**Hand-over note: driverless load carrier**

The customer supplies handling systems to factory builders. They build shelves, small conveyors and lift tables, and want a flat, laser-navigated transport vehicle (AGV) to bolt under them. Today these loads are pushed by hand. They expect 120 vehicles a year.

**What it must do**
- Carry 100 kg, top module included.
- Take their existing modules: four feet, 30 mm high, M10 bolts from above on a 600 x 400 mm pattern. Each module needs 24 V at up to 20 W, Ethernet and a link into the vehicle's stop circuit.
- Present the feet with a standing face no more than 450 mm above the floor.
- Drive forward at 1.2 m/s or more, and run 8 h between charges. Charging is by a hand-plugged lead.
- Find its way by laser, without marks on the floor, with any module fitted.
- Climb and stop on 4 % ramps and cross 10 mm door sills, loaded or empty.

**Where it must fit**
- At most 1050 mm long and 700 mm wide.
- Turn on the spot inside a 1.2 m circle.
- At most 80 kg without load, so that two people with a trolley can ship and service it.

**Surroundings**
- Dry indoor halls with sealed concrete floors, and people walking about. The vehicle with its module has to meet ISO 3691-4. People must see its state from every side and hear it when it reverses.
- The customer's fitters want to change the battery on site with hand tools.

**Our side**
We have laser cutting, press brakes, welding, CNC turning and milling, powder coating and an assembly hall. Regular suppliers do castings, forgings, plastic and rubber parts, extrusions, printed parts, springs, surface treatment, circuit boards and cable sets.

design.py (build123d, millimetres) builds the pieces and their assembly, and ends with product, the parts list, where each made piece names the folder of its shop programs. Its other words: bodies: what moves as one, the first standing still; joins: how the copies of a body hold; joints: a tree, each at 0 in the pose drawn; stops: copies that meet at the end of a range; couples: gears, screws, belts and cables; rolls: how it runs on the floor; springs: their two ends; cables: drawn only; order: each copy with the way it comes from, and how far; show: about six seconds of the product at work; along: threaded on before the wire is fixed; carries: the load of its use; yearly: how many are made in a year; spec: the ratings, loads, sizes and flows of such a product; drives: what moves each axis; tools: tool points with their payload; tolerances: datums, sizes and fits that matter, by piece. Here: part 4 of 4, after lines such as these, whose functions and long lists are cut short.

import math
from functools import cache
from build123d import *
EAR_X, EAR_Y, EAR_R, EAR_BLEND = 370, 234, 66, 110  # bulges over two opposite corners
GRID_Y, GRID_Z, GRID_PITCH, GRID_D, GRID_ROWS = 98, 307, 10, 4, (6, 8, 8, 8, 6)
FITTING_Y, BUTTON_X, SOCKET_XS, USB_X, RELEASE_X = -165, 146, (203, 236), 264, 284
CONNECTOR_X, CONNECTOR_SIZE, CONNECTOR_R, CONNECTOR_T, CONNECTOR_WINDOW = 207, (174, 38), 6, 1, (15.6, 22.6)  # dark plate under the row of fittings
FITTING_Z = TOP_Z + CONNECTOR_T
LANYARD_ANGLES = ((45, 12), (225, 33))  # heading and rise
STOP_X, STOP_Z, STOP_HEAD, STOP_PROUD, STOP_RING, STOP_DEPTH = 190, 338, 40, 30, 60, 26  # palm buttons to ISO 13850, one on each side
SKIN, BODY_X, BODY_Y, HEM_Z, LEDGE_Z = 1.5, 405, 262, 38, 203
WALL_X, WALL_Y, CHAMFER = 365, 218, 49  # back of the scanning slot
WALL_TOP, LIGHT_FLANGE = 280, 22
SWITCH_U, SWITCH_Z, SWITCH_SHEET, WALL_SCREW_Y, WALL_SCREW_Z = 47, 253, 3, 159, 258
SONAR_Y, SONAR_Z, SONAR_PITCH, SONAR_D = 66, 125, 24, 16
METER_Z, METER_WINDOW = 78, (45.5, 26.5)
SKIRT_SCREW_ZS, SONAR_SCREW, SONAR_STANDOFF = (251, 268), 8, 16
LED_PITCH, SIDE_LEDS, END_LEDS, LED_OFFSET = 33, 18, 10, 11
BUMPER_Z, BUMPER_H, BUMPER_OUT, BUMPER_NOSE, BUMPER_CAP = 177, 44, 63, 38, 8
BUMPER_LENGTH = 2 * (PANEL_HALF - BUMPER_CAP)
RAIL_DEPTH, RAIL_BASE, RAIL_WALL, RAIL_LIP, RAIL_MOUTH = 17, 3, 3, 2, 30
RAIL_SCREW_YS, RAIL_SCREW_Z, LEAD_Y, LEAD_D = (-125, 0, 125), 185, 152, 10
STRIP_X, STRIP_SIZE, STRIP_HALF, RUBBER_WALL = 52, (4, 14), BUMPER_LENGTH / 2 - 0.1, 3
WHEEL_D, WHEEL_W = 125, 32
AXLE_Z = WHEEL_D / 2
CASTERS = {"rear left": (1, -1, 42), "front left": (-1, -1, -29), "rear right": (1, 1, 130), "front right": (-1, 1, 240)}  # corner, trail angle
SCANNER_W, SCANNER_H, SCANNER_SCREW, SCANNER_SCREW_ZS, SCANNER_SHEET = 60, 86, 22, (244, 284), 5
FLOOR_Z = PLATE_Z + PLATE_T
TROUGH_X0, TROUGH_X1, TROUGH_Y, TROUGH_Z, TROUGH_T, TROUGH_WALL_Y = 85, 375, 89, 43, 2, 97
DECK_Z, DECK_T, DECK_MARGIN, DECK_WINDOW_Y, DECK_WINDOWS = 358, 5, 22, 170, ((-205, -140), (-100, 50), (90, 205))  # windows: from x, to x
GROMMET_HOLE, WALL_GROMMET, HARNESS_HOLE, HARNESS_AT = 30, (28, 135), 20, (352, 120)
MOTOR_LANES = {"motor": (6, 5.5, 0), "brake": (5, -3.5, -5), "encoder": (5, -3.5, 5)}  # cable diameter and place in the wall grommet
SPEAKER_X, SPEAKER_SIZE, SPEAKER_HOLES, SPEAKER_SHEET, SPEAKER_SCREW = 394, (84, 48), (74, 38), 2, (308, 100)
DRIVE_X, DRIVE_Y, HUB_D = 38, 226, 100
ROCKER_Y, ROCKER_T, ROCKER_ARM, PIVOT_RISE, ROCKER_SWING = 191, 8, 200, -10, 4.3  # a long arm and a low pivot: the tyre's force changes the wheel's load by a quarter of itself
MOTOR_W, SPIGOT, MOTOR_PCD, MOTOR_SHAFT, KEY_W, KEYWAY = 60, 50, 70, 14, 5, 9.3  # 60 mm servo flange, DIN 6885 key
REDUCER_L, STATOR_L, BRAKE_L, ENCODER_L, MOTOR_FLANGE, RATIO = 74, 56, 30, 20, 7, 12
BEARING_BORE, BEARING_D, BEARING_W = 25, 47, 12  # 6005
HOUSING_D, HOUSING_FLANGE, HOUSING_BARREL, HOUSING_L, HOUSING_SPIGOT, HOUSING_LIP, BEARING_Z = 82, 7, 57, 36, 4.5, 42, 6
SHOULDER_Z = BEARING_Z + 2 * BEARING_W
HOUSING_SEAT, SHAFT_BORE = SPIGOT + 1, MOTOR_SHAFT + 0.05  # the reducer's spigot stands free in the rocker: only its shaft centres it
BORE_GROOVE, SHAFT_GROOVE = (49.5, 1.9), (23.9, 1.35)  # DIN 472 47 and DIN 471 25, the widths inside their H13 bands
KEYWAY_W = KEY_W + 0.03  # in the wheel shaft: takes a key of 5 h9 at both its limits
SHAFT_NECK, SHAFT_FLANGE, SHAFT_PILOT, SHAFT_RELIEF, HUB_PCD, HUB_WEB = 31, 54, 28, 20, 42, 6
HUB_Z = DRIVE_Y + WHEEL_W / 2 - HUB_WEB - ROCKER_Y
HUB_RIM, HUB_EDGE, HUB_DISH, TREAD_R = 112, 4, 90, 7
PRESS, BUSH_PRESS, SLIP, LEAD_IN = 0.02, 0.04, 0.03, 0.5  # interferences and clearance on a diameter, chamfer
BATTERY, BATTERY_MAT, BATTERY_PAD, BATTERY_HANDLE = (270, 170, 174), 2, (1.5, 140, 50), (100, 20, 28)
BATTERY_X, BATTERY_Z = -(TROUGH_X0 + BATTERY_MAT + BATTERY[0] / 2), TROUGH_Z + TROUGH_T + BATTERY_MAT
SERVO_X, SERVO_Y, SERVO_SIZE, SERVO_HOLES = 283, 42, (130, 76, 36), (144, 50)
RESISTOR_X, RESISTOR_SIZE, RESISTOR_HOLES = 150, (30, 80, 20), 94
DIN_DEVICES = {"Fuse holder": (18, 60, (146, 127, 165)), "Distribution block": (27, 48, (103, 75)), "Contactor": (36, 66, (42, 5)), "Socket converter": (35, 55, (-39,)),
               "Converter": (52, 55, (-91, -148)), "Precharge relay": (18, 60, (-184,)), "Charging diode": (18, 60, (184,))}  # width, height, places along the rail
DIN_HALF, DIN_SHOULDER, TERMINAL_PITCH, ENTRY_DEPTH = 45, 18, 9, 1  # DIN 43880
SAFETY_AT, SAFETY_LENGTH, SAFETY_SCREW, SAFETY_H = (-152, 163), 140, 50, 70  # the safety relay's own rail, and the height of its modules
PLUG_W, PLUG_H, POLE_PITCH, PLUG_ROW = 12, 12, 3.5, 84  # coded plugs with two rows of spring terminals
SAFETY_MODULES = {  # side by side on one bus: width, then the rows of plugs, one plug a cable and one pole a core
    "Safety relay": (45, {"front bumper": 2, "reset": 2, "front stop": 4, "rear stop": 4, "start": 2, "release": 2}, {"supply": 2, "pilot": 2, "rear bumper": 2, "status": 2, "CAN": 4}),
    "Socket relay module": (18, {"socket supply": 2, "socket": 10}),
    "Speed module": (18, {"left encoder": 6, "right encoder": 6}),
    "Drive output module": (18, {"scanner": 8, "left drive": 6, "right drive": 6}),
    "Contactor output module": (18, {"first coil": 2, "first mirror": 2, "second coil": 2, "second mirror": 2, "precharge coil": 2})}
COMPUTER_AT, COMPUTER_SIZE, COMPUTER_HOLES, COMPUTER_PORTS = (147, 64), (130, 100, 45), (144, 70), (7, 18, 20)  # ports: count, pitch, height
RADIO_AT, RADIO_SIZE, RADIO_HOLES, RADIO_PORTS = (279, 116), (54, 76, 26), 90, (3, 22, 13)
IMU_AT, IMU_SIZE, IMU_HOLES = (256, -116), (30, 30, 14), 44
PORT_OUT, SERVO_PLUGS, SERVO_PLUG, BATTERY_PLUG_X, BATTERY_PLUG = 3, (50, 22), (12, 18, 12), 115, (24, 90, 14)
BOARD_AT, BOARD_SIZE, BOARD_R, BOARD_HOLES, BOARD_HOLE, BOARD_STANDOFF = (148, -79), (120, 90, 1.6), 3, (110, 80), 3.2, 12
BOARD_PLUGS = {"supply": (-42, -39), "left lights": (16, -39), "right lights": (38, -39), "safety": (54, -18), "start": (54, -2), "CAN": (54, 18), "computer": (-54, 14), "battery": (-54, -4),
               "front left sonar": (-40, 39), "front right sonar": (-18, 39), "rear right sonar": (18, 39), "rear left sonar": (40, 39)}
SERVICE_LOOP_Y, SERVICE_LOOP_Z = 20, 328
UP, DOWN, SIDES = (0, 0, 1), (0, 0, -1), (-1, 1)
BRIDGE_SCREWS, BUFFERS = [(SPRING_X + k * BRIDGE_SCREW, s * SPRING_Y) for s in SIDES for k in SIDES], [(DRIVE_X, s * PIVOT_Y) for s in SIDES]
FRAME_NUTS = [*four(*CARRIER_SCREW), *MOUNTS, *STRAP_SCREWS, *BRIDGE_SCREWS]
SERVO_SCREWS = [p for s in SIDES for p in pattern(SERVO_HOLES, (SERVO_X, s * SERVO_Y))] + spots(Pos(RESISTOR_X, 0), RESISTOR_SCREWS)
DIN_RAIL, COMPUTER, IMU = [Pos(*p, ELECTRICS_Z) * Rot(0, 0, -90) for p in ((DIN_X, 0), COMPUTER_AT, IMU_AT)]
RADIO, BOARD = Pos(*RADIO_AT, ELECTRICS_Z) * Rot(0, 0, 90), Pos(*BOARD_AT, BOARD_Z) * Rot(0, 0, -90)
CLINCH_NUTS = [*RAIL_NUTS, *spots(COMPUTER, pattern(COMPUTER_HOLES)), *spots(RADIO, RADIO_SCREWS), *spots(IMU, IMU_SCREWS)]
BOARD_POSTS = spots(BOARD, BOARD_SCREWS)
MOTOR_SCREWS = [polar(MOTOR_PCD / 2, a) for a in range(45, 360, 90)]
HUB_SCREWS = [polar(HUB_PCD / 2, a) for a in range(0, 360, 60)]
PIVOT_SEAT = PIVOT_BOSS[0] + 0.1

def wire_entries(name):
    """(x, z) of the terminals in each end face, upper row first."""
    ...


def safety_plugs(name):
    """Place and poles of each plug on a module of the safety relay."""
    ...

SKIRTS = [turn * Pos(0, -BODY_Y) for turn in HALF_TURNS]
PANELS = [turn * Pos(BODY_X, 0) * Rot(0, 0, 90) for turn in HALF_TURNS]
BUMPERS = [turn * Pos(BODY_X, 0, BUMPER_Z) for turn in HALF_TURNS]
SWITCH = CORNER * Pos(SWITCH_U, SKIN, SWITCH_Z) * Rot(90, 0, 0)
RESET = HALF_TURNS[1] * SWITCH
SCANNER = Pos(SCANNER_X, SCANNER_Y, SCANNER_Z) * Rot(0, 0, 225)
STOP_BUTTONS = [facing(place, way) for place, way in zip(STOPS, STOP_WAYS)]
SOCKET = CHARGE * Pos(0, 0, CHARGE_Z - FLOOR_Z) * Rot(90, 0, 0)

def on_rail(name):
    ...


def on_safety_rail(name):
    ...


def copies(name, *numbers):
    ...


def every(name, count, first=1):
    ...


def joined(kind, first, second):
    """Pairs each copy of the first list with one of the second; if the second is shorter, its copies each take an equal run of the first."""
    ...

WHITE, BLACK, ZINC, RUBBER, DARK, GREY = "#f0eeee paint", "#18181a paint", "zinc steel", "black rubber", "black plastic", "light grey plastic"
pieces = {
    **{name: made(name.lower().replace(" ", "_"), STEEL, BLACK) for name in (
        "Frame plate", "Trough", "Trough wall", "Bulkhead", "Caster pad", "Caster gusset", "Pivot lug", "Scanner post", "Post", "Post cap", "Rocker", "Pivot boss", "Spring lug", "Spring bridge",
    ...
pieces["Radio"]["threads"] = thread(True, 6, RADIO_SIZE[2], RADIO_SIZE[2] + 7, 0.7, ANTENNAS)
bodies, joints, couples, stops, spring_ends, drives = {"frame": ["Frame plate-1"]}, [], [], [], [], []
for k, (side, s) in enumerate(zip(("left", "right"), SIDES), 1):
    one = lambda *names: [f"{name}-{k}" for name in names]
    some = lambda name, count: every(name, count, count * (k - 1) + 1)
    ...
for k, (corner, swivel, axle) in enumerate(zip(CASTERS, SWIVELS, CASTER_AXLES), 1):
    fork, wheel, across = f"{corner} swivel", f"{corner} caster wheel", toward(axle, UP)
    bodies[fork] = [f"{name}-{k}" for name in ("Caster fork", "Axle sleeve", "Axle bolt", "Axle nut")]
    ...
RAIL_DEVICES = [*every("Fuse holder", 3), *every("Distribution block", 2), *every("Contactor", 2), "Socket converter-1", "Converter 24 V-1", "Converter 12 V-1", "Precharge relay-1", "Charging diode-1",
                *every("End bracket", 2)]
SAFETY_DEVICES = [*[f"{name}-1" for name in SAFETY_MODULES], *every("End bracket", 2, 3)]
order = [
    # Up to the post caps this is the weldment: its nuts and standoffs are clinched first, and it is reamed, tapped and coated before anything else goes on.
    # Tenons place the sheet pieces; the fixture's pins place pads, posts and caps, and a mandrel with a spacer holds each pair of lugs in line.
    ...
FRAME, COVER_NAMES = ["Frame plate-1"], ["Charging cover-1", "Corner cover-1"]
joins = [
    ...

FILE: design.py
    *joined("weld", every("Skirt lip", 2), every("Side skirt", 2)), *joined("weld", every("Skirt stud", 4), every("Side skirt", 2)),
    *joined("weld", every("Panel lip", 2), ["Rear panel-1", "Front panel-1"]),
    *joined("press", every("Droop washer", 2), every("Spring rod", 2)), *joined("press", every("Skirt stud", 4), every("Skirt grommet", 4)),
    *joined("press", every("Pivot bush", 4), every("Pivot boss", 2)), *joined("press", every("Bearing inner ring", 4), every("Wheel shaft", 2)),
    # Nuts, studs and standoffs are clinched: the sheet flows into a groove in their shanks
    *joined("press", every("Clinch nut", len(CLINCH_NUTS)) + every("Board standoff", len(BOARD_POSTS)), ["Electronics plate-1"]),
    *joined("press", every("Frame clinch nut", len(FRAME_NUTS + BUFFERS)), FRAME), *joined("press", every("Trough clinch nut", len(SERVO_SCREWS)), ["Trough-1"]),
    *joined("press", every("Sonar standoff", 8), copies("Trough wall", 2, 4)), *joined("press", every("Carrier clinch nut", 6), every("Bumper carrier", 2)),
    *joined("press", every("Switch plate clinch nut", 6), ["Switch plate-1", "Corner plate-1"]), *joined("press", every("Speaker clinch nut", 8), ["Speaker bracket-1"]),
    *joined("press", every("Levelling stud", 3), ["Levelling plate-1"]),
    *joined("overmould", every("Tread", 2), every("Wheel hub", 2)),
    *joined("snap", every("Bore circlip", 2), every("Bearing housing", 2)), *joined("snap", every("Shaft circlip", 2), every("Wheel shaft", 2)),
    *joined("snap", every("Pin clip", 2), every("Pivot pin", 2)), *joined("snap", RAIL_DEVICES, ["Mounting rail-1"]), *joined("snap", SAFETY_DEVICES, ["Safety relay rail-1"]),
    *joined("snap", every("Wall grommet", 2), ["Trough wall-1"]), *joined("snap", every("Plate grommet", 4) + every("Skirt grommet", 4), FRAME), *joined("snap", every("Lead grommet", 2), every("Bumper rail", 2)),
    ["Battery meter-1", "Rear panel-1", "snap"], *joined("snap", ["Service socket-1", "Brake release switch-1"], ["Shell-1"]),
    # Only the magnets are glued with epoxy; the others stick by their own adhesive backing
    ["Battery mat-1", "Trough-2", "glue"], *joined("glue", every("Battery pad", 3), ["Trough wall-3", "Trough-2", "Trough-2"]), ["Battery block-1", "Trough wall-4", "glue"],
    *joined("glue", every("Strap pad", 2), every("Battery strap", 2)), *joined("glue", every("Panel cushion", 2), copies("Trough wall", 2, 4)),
    *joined("glue", every("Cable saddle", 6), FRAME), *joined("glue", [*every("Shell cushion", 2), "Edge trim-1"], ["Deck-1"]),
    *joined("glue", every("Side LED strip", 2), every("Side skirt", 2)), *joined("glue", every("End LED strip", 2), ["Rear panel-1", "Front panel-1"]),
    *joined("glue", every("Magnet", 4), COVER_NAMES), *joined("magnet", every("Magnet", 4), every("Socket bracket", 2))]


# ---------------------------------------------------------------- cables: a lead lists points from its terminal outward

def wire(d, finish, start, end, moves="", *stops, rocker=None):
    """Between its leads the cable runs along the axes in moves: each run to the next stop, the last run on an axis to the far lead."""
    here, stops, corners = list(start[-1]), list(stops), list(start)
    for k, axis in enumerate(moves):
        i = "xyz".index(axis)
        here[i] = stops.pop(0) if axis in moves[k + 1:] else end[-1][i]
        corners.append(tuple(here))
    corners = [Vector(p) for p in corners + end[::-1][bool(moves):]]
    ways = [(b - a).normalized() for a, b in zip(corners, corners[1:])]
    path = [(corners[0], ways[0])]
    for corner, before, after in zip(corners[1:], ways, ways[1:]):
        reach = BEND * d * math.tan(math.radians(before.get_angle(after)) / 2)
        path += [(corner - before * reach, before), (corner + after * reach, after)] if reach > 0.01 else []
    path.append((corners[-1], ways[-1]))
    path = [p for p, before in zip(path, [None] + path) if not before or (p[0] - before[0]).length > 0.3]
    return {"d": d, "finish": finish, "through": [[rocker if rocker and k < 2 else "frame", [round(v, 2) for v in p], [round(v, 4) for v in way]] for k, (p, way) in enumerate(path)]}


def lead(place, *points):
    return [tuple((place * Pos(*p)).position) for p in points]


def terminal(name, number, side, entry):
    x, z = wire_entries(name)[entry]
    return lead(on_rail(name)[number - 1], (x, side * (DIN_HALF - ENTRY_DEPTH), z))


def safety(plug):
    module = next(name for name in SAFETY_MODULES if plug in safety_plugs(name))
    return lead(on_safety_rail(module), (*safety_plugs(module)[plug][:2], SAFETY_H + PLUG_H))


def servo(side, row, plug, offset=0):
    """Row -1 has the plugs for encoder, brake and motor, row 0 for encoder output, stop circuit and resistor, row 1 for CAN, 24 V and 48 V, counted from the middle outward."""
    return [(SERVO_X + row * SERVO_PLUGS[0], side * (SERVO_Y + (plug - 1) * SERVO_PLUGS[1]) + offset, TROUGH_Z + TROUGH_T + SERVO_SIZE[2] + SERVO_PLUG[2])]


def battery(y):
    return [(BATTERY_X + BATTERY_PLUG_X, y, BATTERY_Z + BATTERY[2] + BATTERY_PLUG[2])]


def computer(port, offset=0):
    count, pitch, z = COMPUTER_PORTS
    return lead(COMPUTER, ((port - (count - 1) / 2) * pitch + offset, -COMPUTER_SIZE[1] / 2 - PORT_OUT, z))


def radio(port):
    return lead(RADIO, (RADIO_SIZE[0] / 2 + PORT_OUT, (port - 1) * RADIO_PORTS[1], RADIO_PORTS[2]))


def board(plug, offset=0):
    x, y = BOARD_PLUGS[plug]
    return lead(BOARD, (x + offset, y, BOARD_SIZE[2]))


def fitting(x, depth, offset=0):
    """Straight down through the deck's slot, then across under it: the slack that lets the shell be lifted and unplugged."""
    x += offset
    return [(x, FITTING_Y, FITTING_Z - depth), (x, FITTING_Y, SERVICE_LOOP_Z), (x, SERVICE_LOOP_Y, SERVICE_LOOP_Z)]


def stop_button(k):
    """Inward under the deck and along the side, with the same slack."""
    (x, y, z), = lead(STOP_BUTTONS[k], (0, 0, -STOP_DEPTH - 40))
    return [*lead(STOP_BUTTONS[k], (0, 0, -STOP_DEPTH)), (x, y, z), (x + math.copysign(170, -x), y, z)]


def reset_button():
    return lead(RESET, (0, 0, -24), (0, 0, -50))


def switch(offset, rise=0):
    return lead(SWITCH, (offset, rise, -SWITCH_SHEET - 44), (offset, rise, -70))


def resistor():
    return [(RESISTOR_X, RESISTOR_SIZE[1] / 2 - 8, TROUGH_Z + TROUGH_T + RESISTOR_SIZE[2] + rise) for rise in (0, 31)]


def charger(offset, rise=0):
    return lead(SOCKET, (offset, rise, -15), (offset, rise, -45))


def scanner(offset):
    return lead(SCANNER, (-SCANNER_W / 2 - 14, offset, SCANNER_H - 20), (-100, offset, SCANNER_H - 20))


def bumper(k):
    turn, inside = BUMPER_LENGTH / 2 + 4.6, RAIL_BASE + 4.5
    return lead(BUMPERS[k], (STRIP_X + 1, STRIP_HALF, 0), (STRIP_X + 1, turn, 0), (inside, turn, 0), (inside, LEAD_Y, 0), (-20, LEAD_Y, 0))


def sonar(k):
    """Out of its plug, then up beside the trough and through the frame plate."""
    end, side = (1 if k < 2 else -1), (-1, 1, 1, -1)[k]
    x, y, z = end * (TROUGH_X1 + SONAR_STANDOFF - 5), side * HARNESS_AT[1], SONAR_Z + 24
    return [(x, side * (SONAR_Y + 19), SONAR_Z), (x, y - side * 15, SONAR_Z), (x, y - side * 3, z), (end * HARNESS_AT[0], y + side * 2, z), (end * HARNESS_AT[0], y + side * 2, FLOOR_Z - 8)]


def meter(pole):
    """Up between the sonars and along the trough to the rear left grommet."""
    x, y, z, up = BODY_X - 16, 4.5 - HARNESS_AT[1], SONAR_Z + 30 + 1.5 * pole, HARNESS_AT[0] + 2 * pole
    return [(x, 10 * pole, METER_Z + METER_WINDOW[1] / 2), (x - 4, 10 * pole, z), (x - 4, y, z), (up, y, z), (up, y, FLOOR_Z - 4)]


def speaker(side):
    return [(SPEAKER_X - SPEAKER_SHEET - 22, side * GRID_Y, GRID_Z + 3)]


def strip(place, count, setback, way):
    """From the end of a light strip round the end of its flange and up."""
    x, y, z = way * (count * LED_PITCH / 2 - 2), setback - LED_OFFSET, WALL_TOP - SKIN - 2.5
    return lead(place, (x, y, z), (x + way * 30, y, z), (x + way * 30, y, WALL_TOP + 20))


def motor_cable(name, finish, side, along, height, wide, plug):
    """Leaves its plug toward the pivot and turns back in a loop that takes up the rocker's travel."""
    d, *lane = MOTOR_LANES[name]
    y, z, (x, far, top) = side * (ROCKER_Y - ROCKER_T - REDUCER_L - along), AXLE_Z + height, servo(side, -1, plug)[0]
    through = (side * (WALL_GROMMET[0] + lane[0]), WALL_GROMMET[1] + lane[1])
    loop = [(DRIVE_X - wide / 2, y, z), (DRIVE_X - 12 * d, y, z), (DRIVE_X - 12 * d, *through), (TROUGH_X0 + 35, *through), (x, far, through[1])]
    return wire(d, finish, loop, [(x, far, top)], rocker=f"{('left', 'right')[side > 0]} rocker")


def lanyard(x, heading, rise):
    """Loop of cord on a socket's cap."""
    loop = lead(Pos(x, FITTING_Y, FITTING_Z + 15.5) * Rot(0, 0, heading) * Rot(0, -rise, 0), (2.3, -1, 0), (11, -4, 0), (19, -4, 0), (19, 4, 0), (11, 4, 0), (2.3, 1, 0))
    return wire(1, DARK, loop[:-1], loop[-1:])


BEND = 3.8  # radius in cable diameters
RED, BLUE, ORANGE, GREEN, YELLOW = "red plastic", "blue plastic", "orange plastic", "green plastic", "yellow plastic"
FUSE, BLOCK, CONTACTOR, SOCKET_CONVERTER, CONVERTER, PRECHARGE, DIODE = DIN_DEVICES

# Supply rails
#   48 V: the battery (40 A) feeds the plus block through the 30 A main fuse and the main switch.
#   48 V charging: socket (15 A), blocking diode, 15 A fuse, battery side of the main switch; the open socket is dead.
#   48 V drives: plus block, two contactors in series, one servo drive a wheel (5 A lasting, 8 A peak). The precharge relay bridges the second contactor
#     through 22 ohm (2.6 A) for half a second before it closes. The right drive's chopper holds the common link down with the braking resistor.
#   48 V logic: the 6 A fuse feeds the three converters (3.8 A at their full output) and the battery meter.
#   24 V 2.5 A (24 V converter): safety relay and its modules 0.4 A, and through them coils 0.3 A, brakes 0.6 A and scanner 0.2 A; drive logic 0.2 A; 1.7 A in all.
#   24 V 1.25 A (socket converter): only the socket for top modules, 1 A, through the socket relay module. It is isolated and limits its current, so a short there reaches no other rail.
#   12 V 5 A (12 V converter): computer 1.7 A, radio 0.35 A, control board with the light strips 1.2 A.
#   5 V 0.5 A and 3.3 V (regulators on the control board): sonars 60 mA, controller and line drivers 80 mA.
# Stop circuit
#   Main module: both stop buttons (two channels), both bumper switches, start and reset buttons, release switch and the charging plug's pilot bridge in; status out (10 inputs, 1 output).
#   Socket relay module: the top module's stop loop (two channels), reset and release in; its contacts switch the socket's 24 V. Speed module: both encoders.
#   Drive output module: the scanner's two field outputs in; field selection (4), and for both drives STO (2), quick stop, brake supply and release out (2 inputs, 9 outputs).
#   Contactor output module: both mirror contacts in; both contactors and the precharge relay out. The brakes have no other supply than the drive output module.
#   Field stop (the scanner): the quick-stop inputs brake each wheel with its motor, at 4.1 N m. At standstill STO drops and the brakes close; contactors and socket stay on.
#     Two seconds after the field has cleared the relay enables the drives again by itself, and the carrier drives on.
#   Emergency stop (a stop button, the top module's loop, a bumper, overspeed, the charging plug): the socket goes dead at once, the same ramp follows, then STO, brakes and both contactors drop.
#     It latches. The start button on top, the reset button in the front right corner, which no load covers, or the top module's own button resets it,
#     but only while the mirror contacts show both contactors open and no charger is plugged in.
#   The speed module watches every ramp (SS1): if the speed lags 0.1 s behind a fall of 0.35 m/s2, STO, brakes and contactors drop at once, and latch.
#     So the brakes slip only on a fault, a loss of supply or under 0.2 m/s, where they close without a ramp (2 J each).
#   Brake test: at each start, every 8 hours and after each closing at speed, each motor pulls 6.6 N m at the wheel against its closed brake. If an encoder moves, the relay keeps the drives cut.
#   The carrier's front and rear ends have no stop button yet and must get theirs. A top module's own stop buttons open its loop. With neither its plug nor the cap on the socket, the loop is open.
#   The release switch is only an input of the relay: while it is held, the drives stay cut and the brakes lift for pushing; a stop button or 0.3 m/s closes them again.
# Speeds and stopping distances, for 175 kg and slopes of 4%
#   Forward, braking unloads each rocker, so a tyre grips 67 N at a friction of 0.3. The motors' 4.1 N m take 66 N of that: 0.75 m/s2 on the level and 0.36 downhill.
#     The fields allow 0.35 m/s2 after 0.25 s (scanner 0.08, relay 0.02, lag 0.1, brakes 0.05), and 0.34 m more (bumper 0.09, scanner's error 0.1, feet under its plane 0.15).
#     Up to 0.3, 0.6, 1.0 and 1.4 m/s that is 0.54, 1.00, 2.02 and 3.49 m; the relay selects fields of 0.6, 1.1, 2.2 and 3.8 m by the speed, and trips over 1.4 m/s.
#   Backward the scanner doesn't look: the speakers warn, the sonars stop the carrier through the control board, and the relay trips over 0.1 m/s.
#     From there the bumper closes the brakes in 0.07 s and stops it in 11 mm (13 at a friction of 0.3, and 17 if that is downhill), inside the 28 mm that its hollow gives.
#   Turning on the spot, the relay holds the wheels to 0.12 m/s, which is 0.3 m/s at the corners.
# Drivers and inputs
#   Each motor, brake and encoder has a cable of its own to the servo drive of its side; the control board commands both drives over CAN, speeding up at 0.5 m/s2 and braking at 0.35.
#   The control board reads sonars, start button, relay contact and battery, and switches the lights. The safety relay ends the CAN line: it reports why it tripped, and calls for the brake test.
#   The computer takes scanner and radio by Ethernet, inertial sensor and service socket by USB, the control board by RS-232, and drives the speakers.
# Harness
#   The 48 V wires are single cores; every other cable carries its own return.
#   Only their own cables lie over the battery and the servo drives, which lift straight out once shell and deck are off.
#   The cables are tied together every 100 mm; ties, the cores inside a cable and the other plugs' bodies are left undrawn
cables = [
    # 48 V
    wire(4.5, RED, battery(-14), terminal(FUSE, 1, -1, 2), "zyzx", 265),  # battery plus, main fuse
    wire(4.5, DARK, battery(-30), terminal(BLOCK, 2, -1, 3), "zyxzx", 256, -70),  # battery minus, minus block
    wire(4.5, RED, terminal(FUSE, 1, 1, 0), switch(8), "xzxyxzy", 60, 204, 220, -92),  # main fuse, main switch
    wire(4.5, RED, switch(-8), terminal(BLOCK, 1, 1, 2), "zyzyx", 288, -176),  # main switch, plus block
    wire(4.5, RED, terminal(BLOCK, 1, 1, 0), terminal(CONTACTOR, 1, 1, 3), "xzyzx", 72, 280),  # plus block, first contactor
    wire(4.5, RED, terminal(CONTACTOR, 1, -1, 2), terminal(CONTACTOR, 2, -1, 1), "xyx", -72),  # contactors in series
    wire(3.5, RED, terminal(CONTACTOR, 2, 1, 6), servo(-1, 1, 2, -4), "xyzxz", 292, 116),  # left drive plus
    wire(3.5, RED, terminal(CONTACTOR, 2, 1, 7), servo(1, 1, 2, 4), "xzyxz", 240, 108),  # right drive plus
    wire(3.5, DARK, terminal(BLOCK, 2, 1, 4), servo(-1, 1, 2, 4), "xyxyzxz", 72, -108, 296, 116),  # left drive minus
    wire(3.5, DARK, terminal(BLOCK, 2, 1, 5), servo(1, 1, 2, -4), "xyxyxz", 56, -128, 360),  # right drive minus
    wire(2.5, RED, terminal(CONTACTOR, 2, -1, 5), terminal(PRECHARGE, 1, -1, 2), "xzxzyzx", -60, 216, -84, 252),  # first contactor's output, precharge relay
    wire(2.5, RED, terminal(PRECHARGE, 1, 1, 2), terminal(CONTACTOR, 2, 1, 0), "xzyzx", 64, 204),  # precharge relay, drives' link
    wire(3, ORANGE, resistor(), servo(1, 0, 2), "xzyz", 120),  # braking resistor, two cores
    wire(3.5, RED, charger(4), terminal(DIODE, 1, 1, 2), "xzxzyx", 220, 260, 104),  # charging socket plus, blocking diode
    wire(3.5, RED, terminal(DIODE, 1, -1, 1), terminal(FUSE, 3, -1, 0), "xyx", -64),  # blocking diode, charging fuse
    wire(3.5, RED, terminal(FUSE, 3, 1, 1), switch(8, -10), "xzyzx", 128, 272),  # charging fuse, battery side of the main switch
    wire(3.5, DARK, charger(-4), terminal(BLOCK, 2, 1, 2), "xzyzx", 228, 176),  # charging socket minus
    wire(2.5, RED, terminal(BLOCK, 1, 1, 1), terminal(FUSE, 2, 1, 2), "xzyzx", 52, 204),  # plus block, logic fuse
    wire(2.5, RED, terminal(FUSE, 2, -1, 0), terminal(CONVERTER, 1, -1, 4), "xzxzyx", -84, 212, -64),  # logic fuse, 24 V converter
    wire(2.5, RED, terminal(FUSE, 2, -1, 2), terminal(CONVERTER, 2, -1, 4), "xyzyzx", -60, -72, 208),  # logic fuse, 12 V converter
    wire(2.5, DARK, terminal(BLOCK, 2, -1, 0), terminal(CONVERTER, 1, -1, 8), "xzyzx", -60, 252),  # 24 V converter minus
    wire(2.5, DARK, terminal(BLOCK, 2, -1, 1), terminal(CONVERTER, 2, -1, 8), "xzyzx", -60, 204),  # 12 V converter minus
    wire(2.5, RED, terminal(FUSE, 2, -1, 3), terminal(SOCKET_CONVERTER, 1, -1, 0), "xzyzx", -64, 208),  # logic fuse, socket converter
    wire(2.5, DARK, terminal(BLOCK, 2, -1, 2), terminal(SOCKET_CONVERTER, 1, -1, 2), "xzyxzxyzx", -60, 204, -120, -88, 256, -64),  # socket converter minus
    wire(1.8, RED, terminal(FUSE, 2, -1, 1), meter(1), "xzxyz", -84, 188),  # battery meter plus
    wire(1.8, DARK, terminal(BLOCK, 2, 1, 1), meter(-1), "xzyxyz", 68, 200, -100),  # battery meter minus
    # 24 V and the stop circuit
    wire(3.5, GREY, terminal(CONVERTER, 1, -1, 0), safety("supply"), "xyzxyz", -80, 156, 304),  # safety relay supply

    wire(3, YELLOW, safety("first coil"), terminal(CONTACTOR, 1, -1, 0), "zxzyzx", 304, -72, 272),  # first contactor coil
    wire(3, YELLOW, safety("second coil"), terminal(CONTACTOR, 2, -1, 3), "zxzyzx", 304, -72, 268),  # second contactor coil
    wire(2.5, YELLOW, safety("first mirror"), terminal(CONTACTOR, 1, -1, 7), "zxyzx", 300, -68),  # first contactor's mirror contact
    wire(2.5, YELLOW, safety("second mirror"), terminal(CONTACTOR, 2, -1, 4), "zxzyzx", 316, -68, 296),  # second contactor's mirror contact
    wire(2.5, YELLOW, safety("precharge coil"), terminal(PRECHARGE, 1, -1, 1), "zxyzyx", 300, -80, 160),  # precharge relay coil
    wire(4.5, YELLOW, safety("left drive"), servo(-1, 0, 1), "zyzxyxz", 316, 112, 188, -80),  # left drive: two STO channels, quick stop, brake supply, release, 0 V
    wire(4.5, YELLOW, safety("right drive"), servo(1, 0, 1), "zxzyzxyxz", 328, 184, 188, 80, 116, 240),  # right drive, the same
    wire(4.5, GREEN, safety("left encoder"), servo(-1, 0, 0), "zyxzyzxyz", 348, 196, 192, 188, 80, 128),  # left drive's encoder output: two pairs, 0 V, screen
    wire(4.5, GREEN, safety("right encoder"), servo(1, 0, 0), "zxzyzxyxz", 320, 176, 188, 56, 128, 236),  # right drive's encoder output
    wire(4, YELLOW, stop_button(0), safety("front stop"), "yxz"),  # front stop button, four cores
    wire(4, YELLOW, stop_button(1), safety("rear stop"), "yxyz", 136),  # rear stop button, four cores
    wire(1.2, YELLOW, bumper(0), safety("rear bumper"), "xzxyz", 128, 300),  # rear bumper
    wire(1.2, YELLOW, bumper(1), safety("front bumper"), "zyxzyz", 196, 116, 296),  # front bumper
    wire(5, YELLOW, scanner(9), safety("scanner"), "xyzxz", -80, 308),  # scanner: supply, four lines of field selection, two OSSD outputs
    wire(2, YELLOW, charger(0, 5), safety("pilot"), "zyxyxzyxz", 172, -88, -84, 116, -124, 300),  # charging plug's pilot bridge
    wire(3, GREY, fitting(BUTTON_X, 24, -4), safety("start"), "xyxyxz", 48, 136, -176),  # start button, reset contact
    wire(3, GREY, reset_button(), safety("reset"), "yxzyz", 112, 304),  # reset button
    wire(3, GREY, fitting(RELEASE_X, CONNECTOR_T + 17), safety("release"), "yzxzyxz", 104, 304, 184, 340),  # brake release switch
    wire(3, GREY, fitting(BUTTON_X, 24, 4), board("start"), "zxyxz", 248, 176),  # start button, board
    wire(3, GREY, safety("status"), board("safety"), "zyxyzxz", 324, 136, 48, 264),  # relay contact, board
    wire(3.5, GREY, terminal(CONVERTER, 1, 1, 1), servo(-1, 1, 1), "xyxzxyxz", 88, -4, 204, 120, 288),  # left drive logic
    wire(3.5, GREY, terminal(CONVERTER, 1, 1, 9), servo(1, 1, 1), "xyxyz", 88, 148),  # right drive logic
    wire(3.5, GREY, terminal(SOCKET_CONVERTER, 1, 1, 1), safety("socket supply"), "xzyxz", 56, 348),  # socket converter, socket relay module
    wire(5.5, YELLOW, fitting(SOCKET_XS[1], 22), safety("socket"), "yxyxz", 88, 68),  # socket for top modules: 24 V, two stop channels, reset, release
    # 12 V
    wire(4, GREY, terminal(CONVERTER, 2, 1, 0), computer(2), "xzyzx", 56, 264),  # computer
    wire(4, GREY, terminal(CONVERTER, 2, 1, 4), board("supply"), "xzyxz", 64, 264),  # control board
    wire(3, GREY, terminal(CONVERTER, 2, 1, 9), radio(0), "xzxyzxy", 88, 248, 184, 180),  # radio
    wire(3, GREY, strip(SKIRTS[0], SIDE_LEDS, BODY_Y - WALL_Y, 1), board("left lights", -2), "xyz"),  # left light strip
    wire(3, GREY, strip(PANELS[1], END_LEDS, BODY_X - WALL_X, -1), board("left lights", 2), "xyzxyzxyz", -332, 132, 180, -84, -204, 232),  # front light strip
    wire(3, GREY, strip(SKIRTS[1], SIDE_LEDS, BODY_Y - WALL_Y, 1), board("right lights", -2), "yzxyzxyz", 136, 176, -84, -212, 228),  # right light strip
    wire(3, GREY, strip(PANELS[0], END_LEDS, BODY_X - WALL_X, -1), board("right lights", 2), "xzyxz", 256, 224),  # rear light strip
    # Signals
    wire(4, GREEN, board("CAN"), servo(1, 1, 0, 4), "zyxzxyz", 232, -80, 224, 120),  # CAN, board to right drive
    wire(4, GREEN, servo(1, 1, 0, -4), servo(-1, 1, 0, 4), "zyz", 112),  # CAN, right drive to left
    wire(4, GREEN, servo(-1, 1, 0, -4), safety("CAN"), "zxyxzyzxz", 112, 372, 84, 180, 184, 328),  # CAN, left drive to safety relay
    wire(3.5, GREY, board("computer"), computer(6), "zyxzx", 248, 80),  # RS-232, computer
    wire(3.5, GREY, board("battery"), battery(30), "zxyz", 276),  # RS-232, battery
    wire(3, GREY, sonar(0), board("rear left sonar"), "zyxzyz", 176, -148, 224),  # rear left sonar
    wire(3, GREY, sonar(1), board("rear right sonar"), "zyxyz", 248, 96),  # rear right sonar
    wire(3, GREY, sonar(2), board("front right sonar"), "zyxyzyxyz", 288, 224, 44, 156, 240, -20),  # front right sonar
    wire(3, GREY, sonar(3), board("front left sonar"), "zyxyzxyxz", 180, -148, -88, -212, 232, 116),  # front left sonar
    wire(5, BLUE, scanner(-9), computer(1), "zxyxyzxyx", 180, -376, 140, -148, 212, 44),  # Ethernet, scanner
    wire(5, BLUE, computer(5), radio(1), "xzxyzxy", 72, 256, 176, 172),  # Ethernet, radio
    wire(4.5, BLUE, fitting(SOCKET_XS[0], 22), radio(2), "zyxy", 164),  # Ethernet, top socket
    wire(3, DARK, lead(IMU, (0, 0, IMU_SIZE[2])), computer(0), "zxzyzx", 228, 68, 268),  # USB, inertial sensor
    wire(4, DARK, fitting(USB_X, CONNECTOR_T + 18), computer(3), "yxzyzx", 96, 76, 252),  # USB, service socket
    wire(3, DARK, speaker(-1), computer(4, -3), "xzyx", 76),  # left speaker
    wire(3, DARK, speaker(1), computer(4, 3), "xyzx", 80),  # right speaker
    # Drive modules
    *[motor_cable("motor", ORANGE, s, 24, 36, 18, 2) for s in SIDES],  # motor
    *[motor_cable("brake", GREY, s, STATOR_L + BRAKE_L / 2 - 3, 33, 12, 1) for s in SIDES],  # brake
    *[motor_cable("encoder", GREEN, s, STATOR_L + BRAKE_L + ENCODER_L / 2, 33, 16, 0) for s in SIDES],  # encoder
    *[lanyard(x, *angles) for x, angles in zip(SOCKET_XS, LANYARD_ANGLES)]]

# At their limits the hub has 0.03 to 0.07 of play on its pilot, the keyway is 5.00 to 5.06 wide, and each circlip has 0.1 to spare behind its bearings.
GENERAL, GROOVE_PLACE, KEYWAY_PLACE, HOLE_POSITION = "ISO 2768-mK", 0.025, 0.015, 0.2
BORE_WALL, SHAFT_WALL, HUB_SEAT = (BEARING_D + BORE_GROOVE[0]) / 4, (BEARING_BORE + SHAFT_GROOVE[0]) / 4, WHEEL_W / 2 - HUB_WEB


def placed_holes(places, z):
    return [{"at": [x, y, z], "position": HOLE_POSITION} for x, y in places]


tolerances = {
    "Bearing housing": {"general": GENERAL, "datums": [[(HOUSING_SEAT + HOUSING_D) / 4, 0, 0], [(HOUSING_SEAT - SLIP) / 2, 0, -HOUSING_SPIGOT / 2]],
                        "features": [{"at": [BEARING_D / 2, 0, BEARING_Z + BEARING_W], "size": "H7", "position": 0.04, "ra": 0.8},
                                     {"at": [(HOUSING_SEAT - SLIP) / 2, 0, -HOUSING_SPIGOT / 2], "size": "h7"},
                                     {"at": [(HOUSING_LIP + BEARING_D) / 4, 0, BEARING_Z], "place": GROOVE_PLACE},
                                     {"at": [BORE_GROOVE[0] / 2, 0, SHOULDER_Z + BORE_GROOVE[1] / 2], "size": "H12"},
                                     *[{"at": [BORE_WALL, 0, z], "place": GROOVE_PLACE} for z in (SHOULDER_Z, SHOULDER_Z + BORE_GROOVE[1])],
                                     *placed_holes(MOTOR_SCREWS, HOUSING_FLANGE / 2)]},
    "Wheel shaft": {"general": GENERAL, "datums": [[SHAFT_NECK / 2 - LEAD_IN, 0, SHOULDER_Z], [(BEARING_BORE + PRESS / 2) / 2, 0, BEARING_Z + BEARING_W]],
                    "features": [{"at": [(BEARING_BORE + PRESS / 2) / 2, 0, BEARING_Z + BEARING_W], "size": "js6", "ra": 0.8},
                                 {"at": [-SHAFT_BORE / 2, 0, BEARING_Z + BEARING_W], "size": "H7", "position": 0.02},
                                 {"at": [(SHAFT_PILOT - SLIP) / 2, 0, HUB_Z + 2], "size": "h7", "position": 0.05},
                                 {"at": [SHAFT_GROOVE[0] / 2, 0, BEARING_Z - SHAFT_GROOVE[1] / 2], "size": "h12"},
                                 *[{"at": [SHAFT_WALL, 0, z], "place": GROOVE_PLACE} for z in (BEARING_Z, BEARING_Z - SHAFT_GROOVE[1])],
                                 *[{"at": [KEYWAY - 1, s * KEYWAY_W / 2, BEARING_Z + BEARING_W], "place": KEYWAY_PLACE} for s in SIDES],
                                 {"at": [KEYWAY, 0, BEARING_Z + BEARING_W], "place": 0.1}, *placed_holes(HUB_SCREWS, HUB_Z - HUB_WEB / 2)]},
    "Wheel hub": {"general": GENERAL, "datums": [[(SHAFT_FLANGE + HUB_DISH) / 4, 0, HUB_SEAT], [SHAFT_PILOT / 2, 0, HUB_SEAT + HUB_WEB / 2]],
                  "features": [{"at": [SHAFT_PILOT / 2, 0, HUB_SEAT + HUB_WEB / 2], "size": "H7"}, *placed_holes(HUB_SCREWS, HUB_SEAT + HUB_WEB / 2)]},
    "Rocker": {"general": GENERAL, "datums": [[-ROCKER_ARM / 2, PIVOT_RISE, ROCKER_T / 2], [HOUSING_SEAT / 2, 0, 0]],
               "features": [{"at": [HOUSING_SEAT / 2, 0, 0], "size": "H7"}, {"at": [PIVOT_SEAT / 2 - ROCKER_ARM, PIVOT_RISE, 0], "size": "H9"}, *placed_holes(MOTOR_SCREWS, 0)]}}

FORWARD = {f"{corner} swivel": (180 - angle) % 360 - 180 for corner, (_, _, angle) in CASTERS.items()}
BACKWARD = {swivel: angle - math.copysign(180, angle) for swivel, angle in FORWARD.items()}

product = {
    "name": "Laser-navigated load-carrying AGV, 100 kg", "yearly": 120,
    "pieces": pieces, "bodies": bodies, "joins": joins, "joints": joints, "couples": couples, "stops": stops, "springs": spring_ends, "drives": drives, "cables": cables, "order": order,
    "rolls": {"along": [1, 0, 0], "wheels": [["left wheel", "Tread-1"], ["right wheel", "Tread-2"], *[[f"{corner} caster wheel", f"Caster wheel-{k}"] for k, corner in enumerate(CASTERS, 1)]]},
    # The user's top module is bolted by its four feet to the payload inserts, 48.5 above the deck that carries them
    "tools": [{"on": "Deck-1", "at": [0, 0, DECK_Z], "payload_kg": 100}],
    "carries": [{"on": every("Payload insert", 4), "newtons": 981}],
    "show": [{"light": True, "seconds": 0.5}, {"move": FORWARD, "seconds": 0.7}, {"move": {"roll": -450}, "seconds": 1.3},
             {"move": {"left rocker": ROCKER_SWING, "right rocker": ROCKER_SWING}, "seconds": 0.4}, {"move": {"left rocker": 0, "right rocker": 0}, "seconds": 0.4},
             {"move": BACKWARD, "seconds": 0.7}, {"move": {"roll": 0}, "seconds": 3}],
    "tolerances": tolerances,
    "spec": {"grams": 75000, "volts": 48, "watts": 110, "run_hours": 8, "ip": 20, "size": [2 * (BODY_X + BUMPER_OUT), 2 * (EAR_Y + EAR_R), None],
             "mates": [[insert, "M10"] for insert in every("Payload insert", 4)]}}
